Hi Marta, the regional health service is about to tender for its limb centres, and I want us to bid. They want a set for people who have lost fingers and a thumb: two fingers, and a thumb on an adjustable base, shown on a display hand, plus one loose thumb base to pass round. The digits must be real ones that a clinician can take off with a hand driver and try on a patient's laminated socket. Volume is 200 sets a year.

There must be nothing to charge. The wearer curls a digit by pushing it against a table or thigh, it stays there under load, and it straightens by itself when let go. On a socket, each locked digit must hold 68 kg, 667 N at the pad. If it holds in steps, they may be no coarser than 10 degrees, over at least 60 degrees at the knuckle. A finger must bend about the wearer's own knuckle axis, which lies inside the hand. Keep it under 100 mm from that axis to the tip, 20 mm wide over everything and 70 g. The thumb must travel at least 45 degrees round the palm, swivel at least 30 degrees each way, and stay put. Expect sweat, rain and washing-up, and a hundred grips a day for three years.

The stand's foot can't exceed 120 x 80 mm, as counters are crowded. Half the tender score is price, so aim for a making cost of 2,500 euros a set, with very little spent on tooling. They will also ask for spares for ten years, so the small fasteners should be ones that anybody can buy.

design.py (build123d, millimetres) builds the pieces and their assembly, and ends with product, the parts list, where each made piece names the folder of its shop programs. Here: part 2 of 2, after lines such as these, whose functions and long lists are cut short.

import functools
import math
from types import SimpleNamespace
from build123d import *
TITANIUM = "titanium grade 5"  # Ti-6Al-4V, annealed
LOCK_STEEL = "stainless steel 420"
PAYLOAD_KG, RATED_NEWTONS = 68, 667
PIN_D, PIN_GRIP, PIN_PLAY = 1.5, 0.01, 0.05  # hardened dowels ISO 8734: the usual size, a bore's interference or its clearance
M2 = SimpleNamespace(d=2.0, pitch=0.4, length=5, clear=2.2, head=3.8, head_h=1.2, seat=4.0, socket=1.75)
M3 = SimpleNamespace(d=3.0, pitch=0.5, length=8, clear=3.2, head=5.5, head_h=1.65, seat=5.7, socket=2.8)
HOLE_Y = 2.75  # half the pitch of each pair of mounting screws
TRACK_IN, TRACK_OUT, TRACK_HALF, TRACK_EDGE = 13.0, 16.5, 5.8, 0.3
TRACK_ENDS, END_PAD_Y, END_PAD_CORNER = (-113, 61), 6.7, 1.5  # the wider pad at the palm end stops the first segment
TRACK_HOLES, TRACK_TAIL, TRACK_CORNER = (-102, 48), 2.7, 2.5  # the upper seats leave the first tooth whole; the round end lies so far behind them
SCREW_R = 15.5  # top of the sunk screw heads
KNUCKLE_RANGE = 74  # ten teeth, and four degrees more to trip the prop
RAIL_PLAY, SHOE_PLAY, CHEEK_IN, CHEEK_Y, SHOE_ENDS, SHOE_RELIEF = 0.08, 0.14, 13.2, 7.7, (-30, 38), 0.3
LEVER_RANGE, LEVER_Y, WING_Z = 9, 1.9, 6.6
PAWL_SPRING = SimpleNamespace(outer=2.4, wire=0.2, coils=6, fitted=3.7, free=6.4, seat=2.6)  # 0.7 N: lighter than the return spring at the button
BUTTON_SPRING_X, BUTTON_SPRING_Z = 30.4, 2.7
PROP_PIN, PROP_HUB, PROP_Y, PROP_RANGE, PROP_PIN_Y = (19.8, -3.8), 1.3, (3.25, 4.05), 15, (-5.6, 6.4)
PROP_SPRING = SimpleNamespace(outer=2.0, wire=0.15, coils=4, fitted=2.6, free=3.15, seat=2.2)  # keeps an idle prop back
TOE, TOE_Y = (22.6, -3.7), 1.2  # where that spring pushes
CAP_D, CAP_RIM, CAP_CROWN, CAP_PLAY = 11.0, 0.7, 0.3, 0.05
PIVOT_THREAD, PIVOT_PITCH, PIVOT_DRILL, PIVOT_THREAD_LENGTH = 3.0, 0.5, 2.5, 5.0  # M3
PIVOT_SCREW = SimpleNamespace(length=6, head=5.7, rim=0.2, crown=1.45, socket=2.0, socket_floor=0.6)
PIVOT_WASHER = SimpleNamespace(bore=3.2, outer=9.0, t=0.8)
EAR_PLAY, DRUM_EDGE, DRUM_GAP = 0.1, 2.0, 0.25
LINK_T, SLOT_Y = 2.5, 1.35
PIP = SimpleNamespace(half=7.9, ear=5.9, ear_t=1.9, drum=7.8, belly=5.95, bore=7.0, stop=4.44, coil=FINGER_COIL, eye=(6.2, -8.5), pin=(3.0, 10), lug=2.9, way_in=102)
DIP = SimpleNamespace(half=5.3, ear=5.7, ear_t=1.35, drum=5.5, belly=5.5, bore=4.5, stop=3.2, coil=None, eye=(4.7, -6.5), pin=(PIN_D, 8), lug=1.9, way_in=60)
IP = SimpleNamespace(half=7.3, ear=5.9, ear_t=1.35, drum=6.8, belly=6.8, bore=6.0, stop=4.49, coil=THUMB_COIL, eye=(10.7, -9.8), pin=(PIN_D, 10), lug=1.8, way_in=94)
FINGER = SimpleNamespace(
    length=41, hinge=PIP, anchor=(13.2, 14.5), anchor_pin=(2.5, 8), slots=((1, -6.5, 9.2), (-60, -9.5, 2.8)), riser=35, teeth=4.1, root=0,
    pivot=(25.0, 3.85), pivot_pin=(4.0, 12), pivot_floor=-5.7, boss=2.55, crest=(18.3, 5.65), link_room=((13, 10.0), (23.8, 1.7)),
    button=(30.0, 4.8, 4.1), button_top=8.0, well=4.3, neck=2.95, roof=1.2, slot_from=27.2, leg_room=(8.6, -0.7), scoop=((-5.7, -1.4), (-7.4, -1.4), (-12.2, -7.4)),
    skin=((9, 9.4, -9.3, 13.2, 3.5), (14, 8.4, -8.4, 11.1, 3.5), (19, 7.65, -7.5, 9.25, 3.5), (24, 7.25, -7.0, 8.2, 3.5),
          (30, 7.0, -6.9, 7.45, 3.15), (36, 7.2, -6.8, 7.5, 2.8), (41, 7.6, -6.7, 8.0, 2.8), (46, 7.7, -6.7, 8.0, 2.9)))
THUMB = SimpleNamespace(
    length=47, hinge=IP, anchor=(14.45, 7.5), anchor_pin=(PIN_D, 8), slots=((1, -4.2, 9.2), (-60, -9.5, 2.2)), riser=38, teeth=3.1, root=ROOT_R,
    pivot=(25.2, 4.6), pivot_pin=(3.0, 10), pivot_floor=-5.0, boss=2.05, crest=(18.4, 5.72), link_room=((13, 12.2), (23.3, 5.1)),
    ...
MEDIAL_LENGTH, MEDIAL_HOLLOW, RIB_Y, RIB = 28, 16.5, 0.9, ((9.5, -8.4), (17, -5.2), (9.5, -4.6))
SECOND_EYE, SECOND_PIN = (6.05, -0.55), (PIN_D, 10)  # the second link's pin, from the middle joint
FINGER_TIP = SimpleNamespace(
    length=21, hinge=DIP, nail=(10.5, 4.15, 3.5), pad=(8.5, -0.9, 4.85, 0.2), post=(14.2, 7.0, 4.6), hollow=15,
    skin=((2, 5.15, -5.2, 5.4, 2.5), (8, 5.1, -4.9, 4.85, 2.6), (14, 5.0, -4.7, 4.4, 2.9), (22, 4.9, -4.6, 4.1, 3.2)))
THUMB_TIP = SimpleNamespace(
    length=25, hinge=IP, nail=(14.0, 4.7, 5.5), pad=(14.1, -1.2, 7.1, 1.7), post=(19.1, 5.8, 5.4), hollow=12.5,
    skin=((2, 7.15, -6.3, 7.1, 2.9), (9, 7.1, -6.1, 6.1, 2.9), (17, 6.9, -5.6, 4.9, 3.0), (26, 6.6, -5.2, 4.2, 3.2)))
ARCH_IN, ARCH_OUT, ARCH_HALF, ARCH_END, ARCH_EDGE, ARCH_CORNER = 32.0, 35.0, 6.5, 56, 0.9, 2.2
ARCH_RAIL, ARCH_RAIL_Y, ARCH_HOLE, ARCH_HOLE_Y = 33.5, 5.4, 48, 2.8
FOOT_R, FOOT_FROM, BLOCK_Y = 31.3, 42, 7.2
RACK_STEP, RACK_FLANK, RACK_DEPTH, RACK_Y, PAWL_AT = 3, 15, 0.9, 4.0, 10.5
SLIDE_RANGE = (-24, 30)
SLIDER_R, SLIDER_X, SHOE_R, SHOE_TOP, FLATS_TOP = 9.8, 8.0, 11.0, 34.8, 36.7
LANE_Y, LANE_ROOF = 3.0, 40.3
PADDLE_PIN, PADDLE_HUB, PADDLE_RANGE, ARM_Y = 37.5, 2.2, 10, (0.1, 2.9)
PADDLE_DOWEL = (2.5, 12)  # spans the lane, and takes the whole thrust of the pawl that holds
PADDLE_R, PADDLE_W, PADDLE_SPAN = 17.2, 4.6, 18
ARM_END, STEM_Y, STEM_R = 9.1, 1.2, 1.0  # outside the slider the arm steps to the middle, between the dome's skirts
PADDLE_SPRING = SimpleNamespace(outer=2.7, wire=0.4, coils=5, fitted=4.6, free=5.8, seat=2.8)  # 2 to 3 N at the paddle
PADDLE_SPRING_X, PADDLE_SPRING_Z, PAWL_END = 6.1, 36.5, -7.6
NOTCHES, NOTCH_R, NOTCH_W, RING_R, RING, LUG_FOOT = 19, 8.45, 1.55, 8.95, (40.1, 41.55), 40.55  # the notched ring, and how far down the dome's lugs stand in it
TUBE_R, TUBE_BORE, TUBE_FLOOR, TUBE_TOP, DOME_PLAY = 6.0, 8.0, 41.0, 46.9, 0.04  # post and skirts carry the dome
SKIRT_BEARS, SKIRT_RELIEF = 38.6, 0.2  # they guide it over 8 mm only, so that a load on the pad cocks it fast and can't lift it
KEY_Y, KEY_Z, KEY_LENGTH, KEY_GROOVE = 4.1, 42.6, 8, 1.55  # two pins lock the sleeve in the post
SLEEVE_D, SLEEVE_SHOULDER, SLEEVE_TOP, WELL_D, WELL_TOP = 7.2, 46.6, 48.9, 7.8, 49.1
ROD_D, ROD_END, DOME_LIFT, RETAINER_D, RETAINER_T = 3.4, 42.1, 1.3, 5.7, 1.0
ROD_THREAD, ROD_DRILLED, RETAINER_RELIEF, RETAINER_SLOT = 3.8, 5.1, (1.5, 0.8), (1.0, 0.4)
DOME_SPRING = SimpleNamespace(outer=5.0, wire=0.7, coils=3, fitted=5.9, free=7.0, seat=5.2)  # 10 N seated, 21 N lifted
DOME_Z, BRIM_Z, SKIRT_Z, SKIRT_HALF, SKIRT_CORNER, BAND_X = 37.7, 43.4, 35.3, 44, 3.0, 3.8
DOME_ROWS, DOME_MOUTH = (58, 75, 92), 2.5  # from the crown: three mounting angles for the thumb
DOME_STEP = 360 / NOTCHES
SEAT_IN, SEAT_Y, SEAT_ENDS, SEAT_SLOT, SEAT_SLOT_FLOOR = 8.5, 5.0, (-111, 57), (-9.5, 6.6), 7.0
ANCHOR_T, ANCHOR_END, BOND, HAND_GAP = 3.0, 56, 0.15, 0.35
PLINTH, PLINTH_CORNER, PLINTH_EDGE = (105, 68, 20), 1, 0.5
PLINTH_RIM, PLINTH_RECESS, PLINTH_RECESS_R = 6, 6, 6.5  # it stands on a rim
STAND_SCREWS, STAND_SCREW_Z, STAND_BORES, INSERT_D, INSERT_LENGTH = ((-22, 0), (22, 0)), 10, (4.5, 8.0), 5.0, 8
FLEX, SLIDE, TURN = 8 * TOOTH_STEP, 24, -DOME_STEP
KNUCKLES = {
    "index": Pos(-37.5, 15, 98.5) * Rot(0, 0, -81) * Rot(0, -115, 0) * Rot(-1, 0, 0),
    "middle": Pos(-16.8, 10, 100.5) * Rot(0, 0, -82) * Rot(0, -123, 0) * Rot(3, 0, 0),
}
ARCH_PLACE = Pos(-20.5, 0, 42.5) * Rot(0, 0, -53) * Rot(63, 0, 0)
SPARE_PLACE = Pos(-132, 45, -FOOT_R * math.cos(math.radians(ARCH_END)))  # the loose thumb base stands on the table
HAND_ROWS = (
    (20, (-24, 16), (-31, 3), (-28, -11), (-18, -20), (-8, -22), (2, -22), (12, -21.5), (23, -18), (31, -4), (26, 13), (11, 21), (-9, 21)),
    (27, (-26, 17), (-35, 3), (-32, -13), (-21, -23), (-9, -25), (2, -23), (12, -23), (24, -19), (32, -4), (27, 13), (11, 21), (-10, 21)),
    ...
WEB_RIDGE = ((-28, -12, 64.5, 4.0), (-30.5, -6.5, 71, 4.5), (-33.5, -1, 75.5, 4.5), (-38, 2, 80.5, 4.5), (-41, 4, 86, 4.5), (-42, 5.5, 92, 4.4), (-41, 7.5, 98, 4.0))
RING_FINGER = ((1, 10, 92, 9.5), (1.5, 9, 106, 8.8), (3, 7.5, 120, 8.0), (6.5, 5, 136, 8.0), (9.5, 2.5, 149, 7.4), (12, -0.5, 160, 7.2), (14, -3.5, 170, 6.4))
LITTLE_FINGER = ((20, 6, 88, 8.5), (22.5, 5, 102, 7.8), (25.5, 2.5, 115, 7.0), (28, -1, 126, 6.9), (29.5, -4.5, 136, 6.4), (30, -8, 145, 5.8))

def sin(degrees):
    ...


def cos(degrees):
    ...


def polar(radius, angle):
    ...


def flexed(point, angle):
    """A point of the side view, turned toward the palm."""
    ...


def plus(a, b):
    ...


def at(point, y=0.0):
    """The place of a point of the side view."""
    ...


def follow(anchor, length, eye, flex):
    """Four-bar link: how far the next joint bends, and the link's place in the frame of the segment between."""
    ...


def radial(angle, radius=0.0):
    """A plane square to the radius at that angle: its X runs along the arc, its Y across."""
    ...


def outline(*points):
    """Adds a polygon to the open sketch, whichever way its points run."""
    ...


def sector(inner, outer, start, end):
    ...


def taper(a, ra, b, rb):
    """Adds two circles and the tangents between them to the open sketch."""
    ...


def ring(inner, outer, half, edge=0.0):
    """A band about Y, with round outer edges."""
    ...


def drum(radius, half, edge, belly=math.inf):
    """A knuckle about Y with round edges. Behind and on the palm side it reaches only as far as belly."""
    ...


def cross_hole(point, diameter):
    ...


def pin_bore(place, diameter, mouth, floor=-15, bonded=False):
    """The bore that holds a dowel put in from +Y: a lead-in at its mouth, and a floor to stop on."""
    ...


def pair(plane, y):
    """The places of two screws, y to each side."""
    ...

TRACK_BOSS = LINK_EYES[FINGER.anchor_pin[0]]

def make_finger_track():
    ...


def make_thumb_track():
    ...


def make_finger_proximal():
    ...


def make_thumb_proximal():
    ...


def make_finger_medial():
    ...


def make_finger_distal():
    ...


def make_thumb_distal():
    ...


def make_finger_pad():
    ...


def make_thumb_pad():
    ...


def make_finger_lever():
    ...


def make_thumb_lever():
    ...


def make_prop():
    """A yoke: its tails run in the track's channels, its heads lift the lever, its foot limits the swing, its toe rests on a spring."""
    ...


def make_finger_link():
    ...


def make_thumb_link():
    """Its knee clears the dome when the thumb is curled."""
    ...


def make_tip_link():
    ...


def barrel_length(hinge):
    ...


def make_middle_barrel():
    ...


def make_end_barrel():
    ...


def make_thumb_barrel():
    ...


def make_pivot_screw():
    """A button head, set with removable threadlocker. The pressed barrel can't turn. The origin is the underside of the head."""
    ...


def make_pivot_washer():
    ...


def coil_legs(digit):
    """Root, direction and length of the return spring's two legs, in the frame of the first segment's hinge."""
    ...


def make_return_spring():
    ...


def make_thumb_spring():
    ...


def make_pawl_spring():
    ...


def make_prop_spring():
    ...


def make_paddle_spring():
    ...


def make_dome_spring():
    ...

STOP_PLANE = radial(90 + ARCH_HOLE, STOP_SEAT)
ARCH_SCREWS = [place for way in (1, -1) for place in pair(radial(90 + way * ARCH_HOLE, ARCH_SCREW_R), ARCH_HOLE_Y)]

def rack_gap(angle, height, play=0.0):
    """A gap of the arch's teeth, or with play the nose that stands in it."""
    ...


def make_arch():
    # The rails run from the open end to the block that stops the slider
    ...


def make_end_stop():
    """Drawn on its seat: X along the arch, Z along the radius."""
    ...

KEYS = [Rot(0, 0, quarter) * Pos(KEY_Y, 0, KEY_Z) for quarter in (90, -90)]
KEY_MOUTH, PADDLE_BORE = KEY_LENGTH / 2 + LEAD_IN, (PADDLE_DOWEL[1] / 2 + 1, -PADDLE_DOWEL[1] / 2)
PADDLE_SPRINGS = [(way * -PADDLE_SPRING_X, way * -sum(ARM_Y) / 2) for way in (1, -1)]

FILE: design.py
def make_slider():
    """Shoe, notched ring and post are one piece."""
    with BuildPart() as slider:
        with BuildSketch(Plane.XZ):
            outline((0, 30), (SHOE_R, 30), (SHOE_R, SHOE_TOP), (SLIDER_R, SHOE_TOP), (SLIDER_R, RING[0]), (RING_R, RING[0]), (RING_R, RING[1]),
                    (TUBE_R, RING[1]), (TUBE_R, TUBE_TOP), (TUBE_BORE / 2, TUBE_TOP), (TUBE_BORE / 2, TUBE_FLOOR), (0, TUBE_FLOOR))
        revolve(axis=Axis.Z)
        chamfer(slider.edges().group_by(Axis.Z)[-1], 0.3)
        with BuildSketch(Plane.XY.offset(RING[0])):
            with Locations(*[Rot(0, 0, 90 + k * DOME_STEP) * Pos(NOTCH_R + 1, 0) for k in range(NOTCHES) if abs(cos(k * DOME_STEP)) > 0.3]):
                SlotCenterToCenter(2, NOTCH_W)
        extrude(amount=2, mode=Mode.SUBTRACT)
        with BuildSketch(Plane.XZ):
            Circle(ARCH_IN + 0.1)
            with Locations((SLIDER_X + 2, 32), (-SLIDER_X - 2, 32)):
                Rectangle(4, 2 * (FLATS_TOP - 32))
        extrude(amount=12, both=True, mode=Mode.SUBTRACT)
        for band in ((ARCH_RAIL - RAIL_PLAY, ARCH_OUT + SHOE_PLAY, ARCH_HALF + EAR_PLAY), (ARCH_IN, ARCH_RAIL, ARCH_RAIL_Y + EAR_PLAY)):
            add(ring(*band), mode=Mode.SUBTRACT)
        # The paddles' lane, open below, and the pockets of their springs
        with Locations((0, 0, LANE_ROOF)):
            Box(30, 2 * LANE_Y, 12, align=(Align.CENTER, Align.CENTER, Align.MAX), mode=Mode.SUBTRACT)
        with BuildSketch(Plane.XY.offset(PADDLE_SPRING_Z)):
            with Locations(*PADDLE_SPRINGS):
                Circle(PADDLE_SPRING.seat / 2)
        extrude(amount=PADDLE_SPRING.fitted, mode=Mode.SUBTRACT)
        pin_bore(Pos(0, 0, PADDLE_PIN), PADDLE_DOWEL[0], *PADDLE_BORE, bonded=True)
        for key in KEYS:
            pin_bore(key, PIN_D, KEY_MOUTH, bonded=True)
    return slider.part


def make_paddle():
    """The paddle lies toward +X, its pawl toward -X."""
    pin, knee, tip = (0, PADDLE_PIN), (9.0, 39.1), (19.6, 35.1)
    hump = plus(pin, flexed((-3.4, LANE_ROOF - PADDLE_PIN - 0.02), -PADDLE_RANGE))  # meets the lane's roof when pressed
    slope = math.degrees(math.atan2(knee[1] - tip[1], tip[0] - knee[0]))
    with BuildPart() as plate:
        with BuildSketch(Plane(origin=(knee[0], 0, knee[1]), x_dir=(cos(slope), 0, -sin(slope)), z_dir=(sin(slope), 0, cos(slope)))):
            with BuildLine(mode=Mode.PRIVATE) as middle:
                CenterArc((-7.95, 0), PADDLE_R, -PADDLE_SPAN, 2 * PADDLE_SPAN)
            SlotArc(middle.edge(), PADDLE_W)
        extrude(amount=0.8, both=True)
        fillet(plate.edges().filter_by(lambda e: e.length > 1.7), 0.5)
    with BuildPart() as paddle:
        with BuildSketch(Plane.XZ.offset(ARM_Y[0])):
            outline(hump, (0, PADDLE_PIN + PADDLE_HUB), (ARM_END, knee[1] + STEM_R + 0.05), (ARM_END, knee[1] - STEM_R - 0.15), (0, PADDLE_PIN - PADDLE_HUB),
                    (-5.4, 34.75), (PAWL_END, 34.45), (PAWL_END, PADDLE_SPRING_Z), (1.6 - PADDLE_SPRING_X, PADDLE_SPRING_Z), (hump[0], PADDLE_SPRING_Z + 0.9))
        extrude(amount=ARM_Y[1] - ARM_Y[0])
        with BuildSketch(Plane.XZ):
            taper(knee, STEM_R, plus(knee, polar(8.05, -slope)), 0.75)
        extrude(amount=STEM_Y, both=True)
        nose = rack_gap(90 + PAWL_AT, RACK_DEPTH + 0.6, play=0.025)
        extrude(Pos(0, -ARM_Y[0], 0) * nose, amount=ARM_Y[1] - ARM_Y[0], dir=(0, -1, 0))
        add(plate.part)
        cross_hole(pin, PADDLE_DOWEL[0] + PIN_PLAY)
    return paddle.part


SLEEVE_OUT, SLEEVE_WAIST, SLEEVE_BORES = TUBE_BORE - 0.08, 2 * KEY_Y - KEY_GROOVE, (RETAINER_D + 0.1, DOME_SPRING.seat, ROD_D + 0.1)
SLEEVE_STEP, SLEEVE_ROOF = ROD_END + DOME_LIFT, ROD_END + DOME_SPRING.fitted


def make_sleeve():
    """A cup, mouth down. The spring under its roof presses the retainer's head, and so draws the dome onto the post; its step ends the lift."""
    out, waist, low, high = SLEEVE_OUT / 2, SLEEVE_WAIST / 2, KEY_Z - KEY_GROOVE / 2, KEY_Z + KEY_GROOVE / 2
    wide, middle, narrow = [bore / 2 for bore in SLEEVE_BORES]
    with BuildPart() as sleeve:
        with BuildSketch(Plane.XZ):
            outline((wide, TUBE_FLOOR), (out, TUBE_FLOOR), (out, low), (waist, low), (waist, high), (out, high), (out, SLEEVE_SHOULDER), (SLEEVE_D / 2, SLEEVE_SHOULDER),
                    (SLEEVE_D / 2, SLEEVE_TOP), (narrow, SLEEVE_TOP), (narrow, SLEEVE_ROOF), (middle, SLEEVE_ROOF), (middle, SLEEVE_STEP), (wide, SLEEVE_STEP))
        revolve(axis=Axis.Z)
    return sleeve.part


DOME_LUGS = [90 + k * DOME_STEP for k in (-8, 0, 8)]
DOME_HOLES = [Pos(0, 0, DOME_Z) * Rot(way * row, 0, 0) * Pos(x, 0, TRACK_IN) for way in (1, -1) for row in DOME_ROWS for x in (-HOLE_Y, HOLE_Y)]


def make_dome():
    with BuildPart() as dome:
        # The band over the crown has the radius of a knuckle track's underside
        with BuildSketch(Plane.XZ):
            with BuildLine():
                for way in (1, -1):
                    ThreePointArc((way * BAND_X, DOME_Z + TRACK_IN), (way * 8.5, DOME_Z + 10.0), (way * 12.6, DOME_Z + 4.6))
                    Line((way * 12.6, DOME_Z + 4.6), (way * 12.6, DOME_Z))
                Line((-BAND_X, DOME_Z + TRACK_IN), (BAND_X, DOME_Z + TRACK_IN))
                Line((-12.6, DOME_Z), (12.6, DOME_Z))
            make_face()
        revolve(axis=Axis((0, 0, DOME_Z), (1, 0, 0)))
        split(bisect_by=Plane.XY.offset(SKIRT_Z))
        # Under the brim, only the two skirts are left
        with BuildSketch(Plane.XY.offset(BRIM_Z)):
            Circle(SLIDER_R + DOME_PLAY)
            for way in (0, 180):
                outline((0, 0), polar(30, way + 90 - SKIRT_HALF), polar(30, way - 90 + SKIRT_HALF))
        extrude(amount=-10, mode=Mode.SUBTRACT)
        with BuildSketch(Plane.XZ):
            with Locations((0, SKIRT_Z)):
                Rectangle(30, 2 * SKIRT_CORNER)
                RectangleRounded(2 * TRACK_IN * sin(SKIRT_HALF) - 0.6, 10, SKIRT_CORNER, align=(Align.CENTER, Align.MIN), mode=Mode.SUBTRACT)
        extrude(amount=TRACK_IN + 1, both=True, mode=Mode.SUBTRACT)
        with BuildSketch(Plane.XY.offset(SKIRT_BEARS)):
            Circle(SLIDER_R + SKIRT_RELIEF)
        extrude(amount=-5, mode=Mode.SUBTRACT)
        # A push seats the dome on the post, with its lugs in the ring's notches; a straight pull under the brim lifts them out
        with BuildSketch(Plane.XY.offset(LUG_FOOT)):
            with Locations(*[Rot(0, 0, angle) * Pos(NOTCH_R + 0.8, 0) for angle in DOME_LUGS]):
                SlotCenterToCenter(1.6, NOTCH_W - 0.08)
        extrude(amount=BRIM_Z - LUG_FOOT)
        for radius, top in ((TUBE_R + DOME_PLAY, TUBE_TOP), (WELL_D / 2, WELL_TOP)):
            with BuildSketch(Plane.XY.offset(BRIM_Z)):
                Circle(radius)
            extrude(amount=top - BRIM_Z, mode=Mode.SUBTRACT)
        with Locations((0, 0, ROD_END)):
            Cylinder(ROD_D / 2, WELL_TOP - ROD_END, align=(Align.CENTER, Align.CENTER, Align.MIN))
            Cylinder(M2.d / 2, ROD_DRILLED, align=(Align.CENTER, Align.CENTER, Align.MIN), mode=Mode.SUBTRACT)
        with Locations(*DOME_HOLES):
            Hole(M2.d / 2, 5)
            Cone(DOME_MOUTH / 2 - 0.5, DOME_MOUTH / 2 + 0.5, 1, mode=Mode.SUBTRACT)
    return dome.part


def make_retainer():
    """Screwed home against the rod's end, with threadlocker."""
    relief_d, relief = RETAINER_RELIEF
    with BuildPart() as retainer:
        with BuildSketch(Plane.XZ):
            outline((0, -RETAINER_T), (RETAINER_D / 2, -RETAINER_T), (RETAINER_D / 2, 0), (relief_d / 2, 0), (relief_d / 2, relief), (M2.d / 2, relief),
                    (M2.d / 2, ROD_THREAD - 0.3), (M2.d / 2 - 0.3, ROD_THREAD), (0, ROD_THREAD))
        revolve(axis=Axis.Z)
        with Locations((0, 0, -RETAINER_T)):
            Box(10, RETAINER_SLOT[0], 2 * RETAINER_SLOT[1], mode=Mode.SUBTRACT)
    return retainer.part


SEAT_MIDDLE = sum(TRACK_HOLES) / 2


def make_bracket_seat():
    with BuildPart() as seat:
        extrude(sector(SEAT_IN, TRACK_IN, *SEAT_ENDS), amount=SEAT_Y, both=True)
        with BuildSketch(Plane.XZ):  # groove for the track's boss
            boss = polar(*FINGER.anchor)
            taper(boss, TRACK_BOSS + 0.03, plus(boss, polar(6, SEAT_MIDDLE)), TRACK_BOSS + 0.03)
        extrude(amount=SEAT_Y, both=True, mode=Mode.SUBTRACT)
        with BuildSketch(radial(SEAT_MIDDLE, SEAT_SLOT_FLOOR)):  # slot for the link
            with Locations((sum(SEAT_SLOT) / 2, 0)):
                SlotOverall(SEAT_SLOT[1] - SEAT_SLOT[0], 2 * SLOT_Y)
        extrude(amount=15, mode=Mode.SUBTRACT)
        for angle in TRACK_HOLES:
            with Locations(*pair(radial(angle, TRACK_IN), HOLE_Y)):
                Hole(M2.d / 2, 5)
    return seat.part


def make_anchor_plate():
    with BuildPart() as anchor:
        extrude(sector(FOOT_R - ANCHOR_T, FOOT_R, 90 - ANCHOR_END, 90 + ANCHOR_END), amount=ARCH_HALF, both=True)
        with Locations(*ARCH_SCREWS):
            Hole(M3.d / 2, M3.length)
    return anchor.part


def flesh(rows):
    """A finger or ridge of the display hand: round sections at even steps along a path, and a round tip."""
    path = Edge.make_spline([row[:3] for row in rows])
    girth = Edge.make_spline([(row[2], row[3]) for row in rows])
    count = round(path.length / 2.6)
    rings = [(path @ (k / count), path % (k / count), (girth @ (k / count)).Y) for k in range(count + 1)]
    end, heading, radius = rings[-1]
    rings += [(end + heading * radius * 1.15 * sin(angle), heading, radius * cos(angle)) for angle in (21, 43, 65, 86)]
    return Solid.make_loft([Wire.make_circle(r, Plane(origin=c, z_dir=w, x_dir=Vector(0, 1, 0) - w * w.Y)) for c, w, r in rings])


def knuckle_recess():
    """Room for a finger's track and, under it, for its bracket seat, which goes in along its middle radius"""
    with BuildPart() as recess:
        extrude(sector(SEAT_IN - BOND, TRACK_OUT, SEAT_ENDS[0] - 0.6, SEAT_ENDS[1] + 0.6), amount=SEAT_Y + 0.25, both=True)
        extrude(sector(TRACK_IN - HAND_GAP, 24, TRACK_ENDS[0] - 2, TRACK_ENDS[1] + 2), amount=CHEEK_Y + HAND_GAP, both=True)
    return recess.part


def arch_recess():
    """The flat of the ball of the thumb that the carriage sweeps, and the anchor plate's bed in it"""
    with BuildPart() as recess:
        with BuildSketch():
            with BuildLine():
                ThreePointArc((FOOT_R + 11, -33), (FOOT_R - 1.1, 0), (FOOT_R + 11, 33))
                Polyline((FOOT_R + 11, 33), (45, 33), (45, -33), (FOOT_R + 11, -33))
            make_face()
        revolve(axis=Axis.Y)
        extrude(sector(20, 50, 89 - ARCH_END, 91 + ARCH_END), amount=35, both=True, mode=Mode.INTERSECT)
        extrude(sector(FOOT_R - ANCHOR_T - BOND, 40, 89.5 - ANCHOR_END, 90.5 + ANCHOR_END), amount=ARCH_HALF + 0.25, both=True)
        with Locations(*ARCH_SCREWS):  # room for the screws' tips
            Cylinder(M3.d / 2 + 0.5, M3.length + 0.8, align=(Align.CENTER, Align.CENTER, Align.MAX))
    return recess.part


def make_hand():
    with BuildPart() as hand:
        add(Solid.make_loft([Wire([Edge.make_spline([(*p, z) for p in ring], periodic=True, parameters=list(range(len(ring) + 1)))]) for z, *ring in HAND_ROWS]))
        for rows in (RING_FINGER, LITTLE_FINGER, WEB_RIDGE):
            add(flesh(rows))
        for knuckle in KNUCKLES.values():
            add(drum(TRACK_IN - HAND_GAP - 0.1, 8.4, 3.5).moved(knuckle))
        for knuckle in KNUCKLES.values():
            add(knuckle_recess().moved(knuckle), mode=Mode.SUBTRACT)
        add(arch_recess().moved(ARCH_PLACE), mode=Mode.SUBTRACT)
        with Locations(*[(x, y, PLINTH[2] - 1) for x, y in STAND_SCREWS]):
            Cylinder(INSERT_D / 2, INSERT_LENGTH + 2, align=(Align.CENTER, Align.CENTER, Align.MIN), mode=Mode.SUBTRACT)
    return hand.part


def make_plinth():
    with BuildPart() as plinth:
        Box(*PLINTH, align=(Align.CENTER, Align.CENTER, Align.MIN))
        fillet(plinth.edges().filter_by(Axis.Z), PLINTH_CORNER)
        chamfer(plinth.edges().group_by(Axis.Z)[-1], PLINTH_EDGE)
        with BuildSketch():
            RectangleRounded(PLINTH[0] - 2 * PLINTH_RIM, PLINTH[1] - 2 * PLINTH_RIM, PLINTH_RECESS_R)
        extrude(amount=PLINTH_RECESS, mode=Mode.SUBTRACT)
        with Locations(*[Pos(x, y, 0) * Rot(180, 0, 0) for x, y in STAND_SCREWS]):
            CounterBoreHole(STAND_BORES[0] / 2, STAND_BORES[1] / 2, STAND_SCREW_Z)
    return plinth.part


def make_dowel(diameter, length):
    with BuildPart() as dowel:
        Cylinder(diameter / 2, length, align=(Align.CENTER, Align.CENTER, Align.MIN))
        chamfer(dowel.edges().filter_by(GeomType.CIRCLE), 0.15)
    return dowel.part


def make_countersunk_screw(size):
    """ISO 14581, with its T6 or T10 socket. The origin is the top of the head."""
    with BuildPart() as screw:
        with BuildSketch(Plane.XZ):
            outline((0, 0), (size.head / 2, 0), (size.head / 2, (size.head - size.d) / 2 - size.head_h), (size.d / 2, -size.head_h),
                    (size.d / 2, 0.25 - size.length), (size.d / 2 - 0.25, -size.length), (0, -size.length))
        revolve(axis=Axis.Z)
        with BuildSketch():
            Circle(size.socket / 2)
            with PolarLocations(0.54 * size.socket, 6):
                Circle(0.18 * size.socket, mode=Mode.SUBTRACT)
        extrude(amount=-size.head_h / 2, mode=Mode.SUBTRACT)
    return screw.part


def make_stand_screw():
    with BuildPart() as screw:
        Cylinder(3.5, 4, align=(Align.CENTER, Align.CENTER, Align.MIN))
        Cylinder(2, 16, align=(Align.CENTER, Align.CENTER, Align.MAX))
        chamfer(screw.edges().sort_by(Axis.Z)[-1], 0.35)
        chamfer(screw.edges().sort_by(Axis.Z)[0], 0.45)
        with BuildSketch(Plane.XY.offset(4)):
            RegularPolygon(1.5, 6, major_radius=False)
        extrude(amount=-2.2, mode=Mode.SUBTRACT)
    return screw.part


def make_insert():
    with BuildPart() as insert:
        with BuildSketch():
            Circle(INSERT_D / 2)
            Circle(2, mode=Mode.SUBTRACT)
        extrude(amount=-INSERT_LENGTH)
    return insert.part


# Where each copy lies, what moves with it, and how it is put in
places = {}
spec = {key: [] for key in ("joins", "joints", "stops", "loops", "followers", "springs", "tools", "loads")}
bodies = {"stand": []}
UPRIGHT = Rot(-90, 0, 0)  # turns a piece's Z across the digit, toward +Y
UP, ACROSS = (0, 0, 1), (0, 1, 0)


def lay(piece, place, body):
    """Notes one copy of a piece, and gives its name."""
    places.setdefault(piece, []).append(place)
    copy = f"{piece}-{len(places[piece])}"
    bodies.setdefault(body, []).append(copy)
    return copy


def point(frame, x=0.0, y=0.0, z=0.0):
    return list((frame * Pos(x, y, z)).position)


def move(frame, x, y, z):
    return list(Vector(point(frame, x, y, z)) - frame.position)


def way(frame, x, y, z):
    return list(Vector(move(frame, x, y, z)).normalized())


def put(copies, frame=None, toward=None, travel=20, **more):
    step = {"put": [copies] if isinstance(copies, str) else copies, **more}
    return {**step, "from": way(frame, *toward), "travel": travel} if frame else step


def hinge_joint(name, on, moves, frame, **more):
    spec["joints"].append({"name": name, "type": "hinge", "on": on, "moves": moves, "at": point(frame), "axis": way(frame, *ACROSS), **more})


DOWELS = {(PIN_D, 8): "Pin 8", SECOND_PIN: "Pin 10", (PIN_D, 12): "Pin 12", FINGER.anchor_pin: "Link pin", PIP.pin: "Lug pin", FINGER.pivot_pin: "Lever pin", PADDLE_DOWEL: "Paddle pin"}


def pin(size, frame, body, holder, join="press"):
    """A dowel of that diameter and length, put across its holder from +Y; gives its step of the order."""
    copy = lay(DOWELS[size], frame * Pos(0, -size[1] / 2, 0) * UPRIGHT, body)
    spec["joins"].append([copy, holder, join])
    return put(copy, frame, ACROSS, size[1] + 10)


def binding_post(piece, hinge, frame, body, ears):
    """A barrel through the ears of a hinge, and the washer and screw that close it; gives their steps of the order."""
    reach = hinge.half + CAP_PLAY
    tube = lay(piece, frame * Pos(0, -reach, 0) * UPRIGHT, body)
    washer = lay("Pivot washer", frame * Pos(0, barrel_length(hinge) - reach, 0) * UPRIGHT, body)
    screw = lay("Pivot screw", frame * Pos(0, barrel_length(hinge) - reach + PIVOT_WASHER.t, 0) * Rot(90, 0, 0), body)
    spec["joins"].append([tube, ears, "press"])
    return [put(tube, frame, (0, -1, 0), barrel_length(hinge) + 0.5), put(washer, frame, ACROSS, PIVOT_SCREW.length), put(screw, frame, ACROSS, PIVOT_SCREW.length + 0.5)]


def lay_digit(name, kind, digit, knuckle, mount, first_moves):
    """A finger or thumb on its track. Gives the steps that build it, and those that screw it on."""
    finger, hinge, anchor = digit is FINGER, digit.hinge, polar(*digit.anchor)
    first_body, second_body = f"{name} proximal", f"{name} medial" if finger else f"{name} distal"
    first = knuckle * Rot(0, FLEX, 0)
    bend, link_place = follow(anchor, digit.length, hinge.eye, FLEX)
    joint = first * Pos(digit.length, 0, 0)
    second = joint * Rot(0, bend, 0)
    sheet = Pos(0, LINK_T / 2, 0) * Rot(90, 0, 0)

    track = lay(f"{kind} track", knuckle, mount)
    proximal_copy = lay(f"{kind} proximal", first, first_body)
    lever_copy = lay(f"{kind} lever", first, f"{name} lever")
    prop = lay("Prop", first, f"{name} prop")
    link_copy = lay(f"{kind} link", first * link_place * sheet, f"{name} link")
    second_copy = lay("Finger medial" if finger else "Thumb distal", second, second_body)
    coil = lay("Return spring" if finger else "Thumb spring", joint, first_body)
    button_spring = lay("Pawl spring", first * Pos(BUTTON_SPRING_X, 0, BUTTON_SPRING_Z), first_body)
    prop_seat = first * at(TOE) * Pos(0, 0, -PROP_SPRING.fitted)
    prop_spring = lay("Prop spring", prop_seat, first_body)

    hinge_joint(f"{name} knuckle", mount, first_body, knuckle, range=[-FLEX, KNUCKLE_RANGE - FLEX],
                after=first_moves | ({} if finger else {f"{name} button": LEVER_RANGE}), holds_by=[lever_copy, track])
    hinge_joint(f"{name} button", first_body, f"{name} lever", first * at(digit.pivot), range=[0, LEVER_RANGE])
    hinge_joint(f"{name} prop", first_body, f"{name} prop", first * at(PROP_PIN), range=[0, PROP_RANGE])
    hinge_joint(f"{name} middle" if finger else f"{name} end", first_body, second_body, joint)
    hinge_joint(f"{name} link", mount, f"{name} link", knuckle * at(anchor))
    spec["loops"].append({"between": [f"{name} link", second_body], "at": point(second * at(hinge.eye)), "axis": way(second, *ACROSS)})
    # One end of the channels pushes the prop past the cam's crest, where the lever keeps it; the other end pushes it back
    spec["followers"].append({"joint": f"{name} prop", "between": [prop, track], "pushed": True})
    if finger:
        spec["followers"].append({"joint": f"{name} button", "between": [lever_copy, track, prop], "toward": -1})
    else:
        spec["stops"] += [{"joint": f"{name} button", "at": 0, "between": [lever_copy, track]},
                          {"joint": f"{name} button", "at": LEVER_RANGE, "between": [lever_copy, proximal_copy]}]
    spec["stops"] += [{"joint": f"{name} knuckle", "at": -FLEX, "between": [second_copy, proximal_copy]},
                      {"joint": f"{name} knuckle", "at": KNUCKLE_RANGE - FLEX, "between": [proximal_copy, track]}]
    back_tip, front_tip = [point(joint, *(root + along * length)) for root, along, length in coil_legs(digit)]
    spec["springs"] += [{"copy": coil, "from": [first_body, back_tip], "to": [second_body, front_tip]},
                        {"copy": button_spring, "from": [first_body, point(first, BUTTON_SPRING_X, 0, BUTTON_SPRING_Z)],
                         "to": [f"{name} lever", point(first, BUTTON_SPRING_X, 0, BUTTON_SPRING_Z + PAWL_SPRING.fitted)]},
                        {"copy": prop_spring, "from": [first_body, point(prop_seat)], "to": [f"{name} prop", point(first * at(TOE))]}]

    steps = [put(track), put(proximal_copy, knuckle, ACROSS, turn={"at": point(knuckle), "axis": way(knuckle, *ACROSS), "angle": SHOE_ENDS[0] - TRACK_ENDS[1] - FLEX - 8}),
             put(prop_spring, first, UP), {"put": [prop], "path": [move(first, 0.35, 0, 2.5), move(first, 0, 0, 18)]},
             pin((PIN_D, 12), first * at(PROP_PIN, sum(PROP_PIN_Y) / 2), first_body, proximal_copy),
             put(coil, joint, (0, 0, -1)), {"put": [link_copy], "path": [move(first * link_place, 0, 0, 1.0 if finger else 0.2), move(first * link_place, 50, 0, 0)]},
             pin(digit.anchor_pin, knuckle * at(anchor), mount, track, "glue")]
    tip, tip_frame, tip_body, tip_copy = THUMB_TIP, second, second_body, second_copy
    if finger:
        end_bend, tip_link_place = follow(SECOND_EYE, MEDIAL_LENGTH, DIP.eye, bend)
        end_joint = second * Pos(MEDIAL_LENGTH, 0, 0)
        tip, tip_frame, tip_body = FINGER_TIP, end_joint * Rot(0, end_bend, 0), f"{name} distal"
        tip_copy = lay("Finger distal", tip_frame, tip_body)
        tip_link = lay("Tip link", second * tip_link_place * sheet, f"{name} tip link")
        hinge_joint(f"{name} end", second_body, tip_body, end_joint)
        hinge_joint(f"{name} tip link", first_body, f"{name} tip link", joint * at(SECOND_EYE))
        spec["loops"].append({"between": [f"{name} tip link", tip_body], "at": point(tip_frame * at(DIP.eye)), "axis": way(tip_frame, *ACROSS)})
        steps += [put(tip_link, joint, (1, 0, 0)), pin(SECOND_PIN, joint * at(SECOND_EYE), first_body, proximal_copy)]
    steps += [put(second_copy, joint, (cos(hinge.way_in), 0, -sin(hinge.way_in)), 40),
              *binding_post("Middle barrel" if finger else "Thumb barrel", hinge, second, second_body, second_copy),
              pin(hinge.pin, second * at(hinge.eye), second_body, second_copy),
              put(button_spring, first, UP),
              put(lever_copy, first, UP, turn={"at": point(first * at(digit.pivot)), "axis": way(first, *ACROSS), "angle": LEVER_RANGE - 1}),
              pin(digit.pivot_pin, first * at(digit.pivot, digit.pivot_floor + digit.pivot_pin[1] / 2), first_body, proximal_copy)]
    if finger:
        steps += [put(tip_copy, tip_frame, (1, 0, 0)), *binding_post("End barrel", DIP, tip_frame, tip_body, tip_copy),
                  pin(DIP.pin, tip_frame * at(DIP.eye), tip_body, tip_copy)]
    pad_copy = lay(f"{kind} pad", tip_frame, tip_body)
    spec["joins"].append([pad_copy, tip_copy, "press"])  # tight all round the post, and barbed
    steps.append(put(pad_copy, tip_frame, (0, 0, -1), 4))
    spec["tools"].append({"on": pad_copy, "at": point(tip_frame, tip.post[0], 0, tip.pad[3] - tip.pad[2]), "payload_kg": PAYLOAD_KG})
    spec["loads"].append({"on": tip_copy, "newtons": RATED_NEWTONS, "way": way(tip_frame, *UP), "at": point(tip_frame, tip.post[0], 0, tip.pad[1])})

    fixing = [{"group": name, "steps": steps}, put(f"@{name}", knuckle, (cos(SEAT_MIDDLE), 0, sin(SEAT_MIDDLE)), 60)]
    for angle in TRACK_HOLES:
        seats = [knuckle * place for place in pair(radial(angle, SCREW_R), HOLE_Y)]
        fixing.append(put([lay("Track screw", seat, mount) for seat in seats], seats[0], UP, 8))
    return fixing

def lay_base(name, arch, slide, turn, first_moves):
    """A thumb base. Gives the dome's frame, the step that lays the arch, and those that build the rest."""
    carriage = arch * Rot(0, slide, 0)
    top = carriage * Rot(0, 0, turn)
    rider, dome_body = f"{name} carriage", f"{name} dome"
    arch_copy = lay("Arch", arch, "stand")
    stop = lay("End stop", arch * STOP_PLANE.location, "stand")
    slider = lay("Slider", carriage, rider)
    sleeve = lay("Sleeve", carriage, rider)
    dome = lay("Dome", top, dome_body)
    retainer = lay("Dome retainer", top * Pos(0, 0, ROD_END), dome_body)
    dome_spring = lay("Dome spring", carriage * Pos(0, 0, ROD_END), rider)
    spec["joins"].append([stop, arch_copy, "glue"])  # with retaining compound; on a socket the heads of two of the arch's screws keep it in too
    spec["springs"].append({"copy": dome_spring, "from": [dome_body, point(carriage, 0, 0, ROD_END)], "to": [rider, point(carriage, 0, 0, SLEEVE_ROOF)]})

    paddles, springs, pressed = [], [], {}
    for side, half_turn, (x, y) in zip(("palm", "back"), (0, 180), PADDLE_SPRINGS):
        frame, body = carriage * Rot(0, 0, half_turn), f"{name} {side} paddle"
        paddles.append((lay("Paddle", frame, body), frame))
        springs.append(lay("Paddle spring", carriage * Pos(x, y, PADDLE_SPRING_Z), rider))
        pressed[body] = PADDLE_RANGE
        hinge_joint(body, rider, body, frame * Pos(0, 0, PADDLE_PIN), range=[0, PADDLE_RANGE])
        spec["stops"] += [{"joint": body, "at": 0, "between": [paddles[-1][0], arch_copy]}, {"joint": body, "at": PADDLE_RANGE, "between": [paddles[-1][0], slider]}]
        spec["springs"].append({"copy": springs[-1], "from": [body, point(carriage, x, y, PADDLE_SPRING_Z)], "to": [rider, point(carriage, x, y, PADDLE_SPRING_Z + PADDLE_SPRING.fitted)]})
    hinge_joint(f"{name} slide", "stand", rider, arch, range=[end - slide for end in SLIDE_RANGE], after={**first_moves, **pressed, f"{dome_body}.slide": 0, f"{dome_body}.turn": 0}, holds_by=[paddles[0][0], arch_copy])
    spec["stops"] += [{"joint": f"{name} slide", "at": end - slide, "between": [slider, other]} for end, other in zip(SLIDE_RANGE, (stop, arch_copy))]
    # The dome turns until its skirts come to the paddles' stems: five positions
    spec["joints"].append({"name": dome_body, "type": "turn-slide", "on": rider, "moves": dome_body, "at": point(carriage, 0, 0, DOME_Z), "axis": way(carriage, *UP),
                           "range": {"slide": [0, DOME_LIFT], "turn": [-2 * DOME_STEP - turn, 2 * DOME_STEP - turn]},
                           "after": {**first_moves, f"{name} slide": 0, f"{dome_body}.slide": DOME_LIFT}, "holds_by": [dome, slider]})

    down = (0, 0, -1)
    head = [put(dome), put(sleeve, carriage, down), put(dome_spring, carriage, down), put(retainer, carriage, down)]
    # The carriage is built on its back, and runs onto the arch with both paddles pressed
    shoe = [put(slider), put(springs, carriage, down), *[put(copy, frame, down) for copy, frame in paddles], pin(PADDLE_DOWEL, carriage * Pos(0, 0, PADDLE_PIN), rider, slider, "glue"),
            {"group": f"{name} head", "steps": head}, put(f"@{name} head", carriage, UP), *[pin((PIN_D, KEY_LENGTH), carriage * key, rider, slider, "glue") for key in KEYS]]
    run_on = put(f"@{rider}", arch, (-1, 0, 0.3), turn={"at": point(arch), "axis": way(arch, *ACROSS), "angle": -ARCH_END - slide - 20})
    return top, put(arch_copy, arch, UP, 40), [{"group": rider, "steps": shoe}, run_on, put(stop, arch * STOP_PLANE.location, UP, 6)]


BASE_AT_REST = {"base slide": 0, "base dome.slide": 0, "base dome.turn": 0}


def opened(*names):
    """Joint values at which these digits are straight."""
    return ({"thumb button": LEVER_RANGE} if "thumb" in names else {}) | {f"{name} knuckle": -FLEX for name in names}


if __name__ == "__main__":
    plinth_copy, hand_copy = lay("Plinth", Location(), "stand"), lay("Display hand", Location(), "stand")
    inserts = [lay("Insert", Pos(x, y, PLINTH[2]) * Rot(180, 0, 0), "stand") for x, y in STAND_SCREWS]
    stand_screws = [lay("Stand screw", Pos(x, y, STAND_SCREW_Z) * Rot(180, 0, 0), "stand") for x, y in STAND_SCREWS]
    seats = [lay("Bracket seat", knuckle, "stand") for knuckle in KNUCKLES.values()]
    anchor = lay("Anchor plate", ARCH_PLACE, "stand")
    spec["joins"] += [[copy, hand_copy, "press"] for copy in inserts]  # knurled, and melted in
    spec["joins"] += [[copy, hand_copy, "glue"] for copy in (*seats, anchor)]  # a wearer's socket has them laminated in

    fingers = {name: lay_digit(name, "Finger", FINGER, knuckle, "stand", opened("thumb") | BASE_AT_REST) for name, knuckle in KNUCKLES.items()}
    dome_frame, arch_step, carriage_steps = lay_base("base", ARCH_PLACE, SLIDE, TURN, opened("index", "middle", "thumb"))
    arch_screws = [[lay("Arch screw", ARCH_PLACE * place, "stand") for place in end] for end in (ARCH_SCREWS[:2], ARCH_SCREWS[2:])]
    thumb_knuckle = dome_frame * Pos(0, 0, DOME_Z) * Rot(0, 0, 90) * Rot(0, TRACK_HOLES[1] - DOME_ROWS[0] - 90, 0)
    thumb_steps = lay_digit("thumb", "Thumb", THUMB, thumb_knuckle, "base dome", opened("index", "middle") | BASE_AT_REST)
    _, spare_arch_step, spare_steps = lay_base("spare", SPARE_PLACE, 0, 0, {})

    hand_steps = [put(hand_copy), put(inserts, Location(), (0, 0, -1), 12), put(anchor, ARCH_PLACE, UP),
                  *[put(seat, knuckle, (cos(SEAT_MIDDLE), 0, sin(SEAT_MIDDLE))) for seat, knuckle in zip(seats, KNUCKLES.values())]]
    stop_screws, block_screws = [[put(copy, ARCH_PLACE * end, UP, 8) for copy in copies] for copies, end in zip(arch_screws, ARCH_SCREWS[::2])]
    order = [put(plinth_copy), {"group": "hand", "steps": hand_steps}, put("@hand", Location(), UP), put(stand_screws, Location(), (0, 0, -1), 30),
             *fingers["middle"], *fingers["index"], arch_step, *block_screws, *carriage_steps, *stop_screws, *thumb_steps, spare_arch_step, *spare_steps]

    def copies(piece, shape):
        return [place * shape for place in places[piece]]

    assembly = Compound(children=[
        *copies("Plinth", make_plinth()),  # Plinth
        *copies("Display hand", make_hand()),  # Display hand
        *copies("Insert", make_insert()),  # Insert
        *copies("Stand screw", make_stand_screw()),  # Stand screw
        *copies("Bracket seat", make_bracket_seat()),  # Bracket seat
        *copies("Anchor plate", make_anchor_plate()),  # Anchor plate
        *copies("Finger track", make_finger_track()),  # Finger track
        *copies("Finger proximal", make_finger_proximal()),  # Finger proximal
        *copies("Finger medial", make_finger_medial()),  # Finger medial
        *copies("Finger distal", make_finger_distal()),  # Finger distal
        *copies("Finger lever", make_finger_lever()),  # Finger lever
        *copies("Finger link", make_finger_link()),  # Finger link
        *copies("Tip link", make_tip_link()),  # Tip link
        *copies("Finger pad", make_finger_pad()),  # Finger pad
        *copies("Thumb track", make_thumb_track()),  # Thumb track
        *copies("Thumb proximal", make_thumb_proximal()),  # Thumb proximal
        *copies("Thumb distal", make_thumb_distal()),  # Thumb distal
        *copies("Thumb lever", make_thumb_lever()),  # Thumb lever
        *copies("Thumb link", make_thumb_link()),  # Thumb link
        *copies("Thumb pad", make_thumb_pad()),  # Thumb pad
        *copies("Prop", make_prop()),  # Prop
        *copies("Return spring", make_return_spring()),  # Return spring
        *copies("Thumb spring", make_thumb_spring()),  # Thumb spring
        *copies("Prop spring", make_prop_spring()),  # Prop spring
        *copies("Paddle spring", make_paddle_spring()),  # Paddle spring
        *copies("Pawl spring", make_pawl_spring()),  # Pawl spring
        *copies("Middle barrel", make_middle_barrel()),  # Middle barrel
        *copies("End barrel", make_end_barrel()),  # End barrel
        *copies("Thumb barrel", make_thumb_barrel()),  # Thumb barrel
        *copies("Pivot screw", make_pivot_screw()),  # Pivot screw
        *copies("Pivot washer", make_pivot_washer()),  # Pivot washer
        *copies("Arch", make_arch()),  # Arch
        *copies("End stop", make_end_stop()),  # End stop
        *copies("Slider", make_slider()),  # Slider
        *copies("Paddle", make_paddle()),  # Paddle
        *copies("Sleeve", make_sleeve()),  # Sleeve
        *copies("Dome", make_dome()),  # Dome
        *copies("Dome retainer", make_retainer()),  # Dome retainer
        *copies("Dome spring", make_dome_spring()),  # Dome spring
        *copies("Track screw", make_countersunk_screw(M2)),  # Track screw
        *copies("Arch screw", make_countersunk_screw(M3)),  # Arch screw
        *copies("Pin 8", make_dowel(PIN_D, 8)),  # Pin 8
        *copies("Pin 10", make_dowel(*SECOND_PIN)),  # Pin 10
        *copies("Pin 12", make_dowel(PIN_D, 12)),  # Pin 12
        *copies("Lever pin", make_dowel(*FINGER.pivot_pin)),  # Lever pin
        *copies("Link pin", make_dowel(*FINGER.anchor_pin)),  # Link pin
        *copies("Lug pin", make_dowel(*PIP.pin)),  # Lug pin
        *copies("Paddle pin", make_dowel(*PADDLE_DOWEL)),  # Paddle pin
    ])

    def made(name, material=TITANIUM, finish="titanium", **more):
        return {name: {"folder": name.lower().replace(" ", "_"), "material": material, "finish": finish, **more}}

    def thread(male, d, pitch, start, end):
        return {"threads": [{"male": male, "d": d, "pitch": pitch, "from": [0, 0, start], "to": [0, 0, end]}]}

    pieces = {
        **made("Plinth", "acrylic", "black plastic"), **made("Display hand", "PETG", "#10151f paint"),
        **made("Bracket seat", "stainless steel 316", "stainless steel"), **made("Anchor plate", LOCK_STEEL, "stainless steel"),
        **made("Finger pad", "silicone", "black rubber"), **made("Thumb pad", "silicone", "black rubber"),  # a conductive compound, for touchscreens
        **made("Sleeve", "stainless steel 303", "stainless steel"),
        "Pivot screw": {"bought": "button head screw ISO 7380-1 M3x6, stainless A4-70", "material": "stainless steel 316", "finish": "stainless steel",
                        **thread(True, PIVOT_THREAD, PIVOT_PITCH, PIVOT_WASHER.t, PIVOT_SCREW.length)},
        "Pivot washer": {"bought": "large washer ISO 7093-1 M3, stainless A4", "material": "stainless steel 316", "finish": "stainless steel"},
        **made("Dome retainer", LOCK_STEEL, "stainless steel", **thread(True, M2.d, M2.pitch, RETAINER_RELIEF[1], ROD_THREAD)),
        "Insert": {"bought": "INSERT M4x8"}, "Stand screw": {"bought": "ISO4762 M4x16"},
    }
    for name in ("Finger track", "Thumb track", "Finger lever", "Thumb lever", "Prop", "Finger link", "Thumb link", "Tip link", "Arch", "Slider", "Paddle", "Dome"):
        pieces |= made(name, LOCK_STEEL, "matt stainless steel")  # tumbled and passivated; the tracks then get 0.002 mm of diamond-like carbon
    for name in ("Return spring", "Thumb spring", "Pawl spring", "Prop spring", "Paddle spring", "Dome spring"):
        pieces |= made(name, "stainless spring steel 301", "stainless steel")
    for name, hinge in (("Middle barrel", PIP), ("End barrel", DIP), ("Thumb barrel", IP)):
        pieces |= made(name, "brass C360", "brass", **thread(False, PIVOT_THREAD, PIVOT_PITCH, barrel_length(hinge), barrel_length(hinge) - PIVOT_THREAD_LENGTH - 1))
    for name, size in (("Track screw", M2), ("Arch screw", M3)):
        pieces[name] = {"bought": f"six-lobe countersunk screw ISO 14581 M{size.d:g}x{size.length}, stainless A4-100, with locking patch", "material": "stainless steel 316",
                        "finish": "stainless steel", **thread(True, size.d, size.pitch, -size.head_h, -size.length)}
    for (diameter, length), name in DOWELS.items():
        pieces[name] = {"bought": f"hardened stainless dowel pin ISO 8734 {diameter:g}x{length} C1", "material": "stainless steel 420", "finish": "stainless steel"}
    for name in places:
        pieces |= {} if name in pieces else made(name)
    pieces["Dome"] |= thread(False, M2.d, M2.pitch, ROD_END, ROD_END + ROD_THREAD + 0.6)

    pose, show = {**BASE_AT_REST}, []

    def then(seconds, **settings):
        """One step of the show."""
        pose.update({joint: value for setting, value in settings.items() for joint in HANDLES[setting]})
        show.append({"move": dict(pose), "seconds": seconds})

    HANDLES = {
        "button": ["thumb button"], "index": ["index knuckle"], "middle": ["middle knuckle"], "thumb": ["thumb knuckle"],
        "paddles": [f"{name} {side} paddle" for name in ("base", "spare") for side in ("palm", "back")], "slide": ["base slide"], "spare": ["spare slide"],
        "lift": ["base dome.slide", "spare dome.slide"], "turn": ["base dome.turn"], "spare_turn": ["spare dome.turn"],
    }
    then(0.2, button=LEVER_RANGE)
    then(0.5, thumb=-FLEX)
    then(0.2, button=0, paddles=PADDLE_RANGE, lift=DOME_LIFT)
    then(1.0, slide=SLIDE_RANGE[0] - SLIDE, spare=SLIDE_RANGE[0], turn=2 * DOME_STEP, spare_turn=DOME_STEP)
    then(0.8, index=KNUCKLE_RANGE - FLEX, middle=KNUCKLE_RANGE - FLEX)
    then(0.4, index=4 - FLEX, middle=4 - FLEX)
    then(0.3, index=-FLEX, middle=-FLEX)
    then(1.0, slide=0, spare=0, turn=0, spare_turn=0)
    then(0.2, paddles=0, lift=0)
    then(1.4, index=0, middle=0, button=LEVER_RANGE)
    then(0.6, thumb=0)
    then(0.2, button=0)

    product = {
        "name": "Partial-hand prosthesis: two ratcheting fingers, thumb and pivoting thumb base, on a display hand",
        "yearly": 200,
        "pieces": pieces,
        "bodies": bodies,
        **{key: spec[key] for key in ("joins", "joints", "stops", "loops", "followers", "springs", "tools")},
        "order": order,
        "beside": ["Arch-2"],
        # Every axis is set by hand and locked by a pawl or a toothed ring: there are no drives, cables or boards
        "show": show,
        "spec": {"grams": 570, "loads": spec["loads"]},
    }
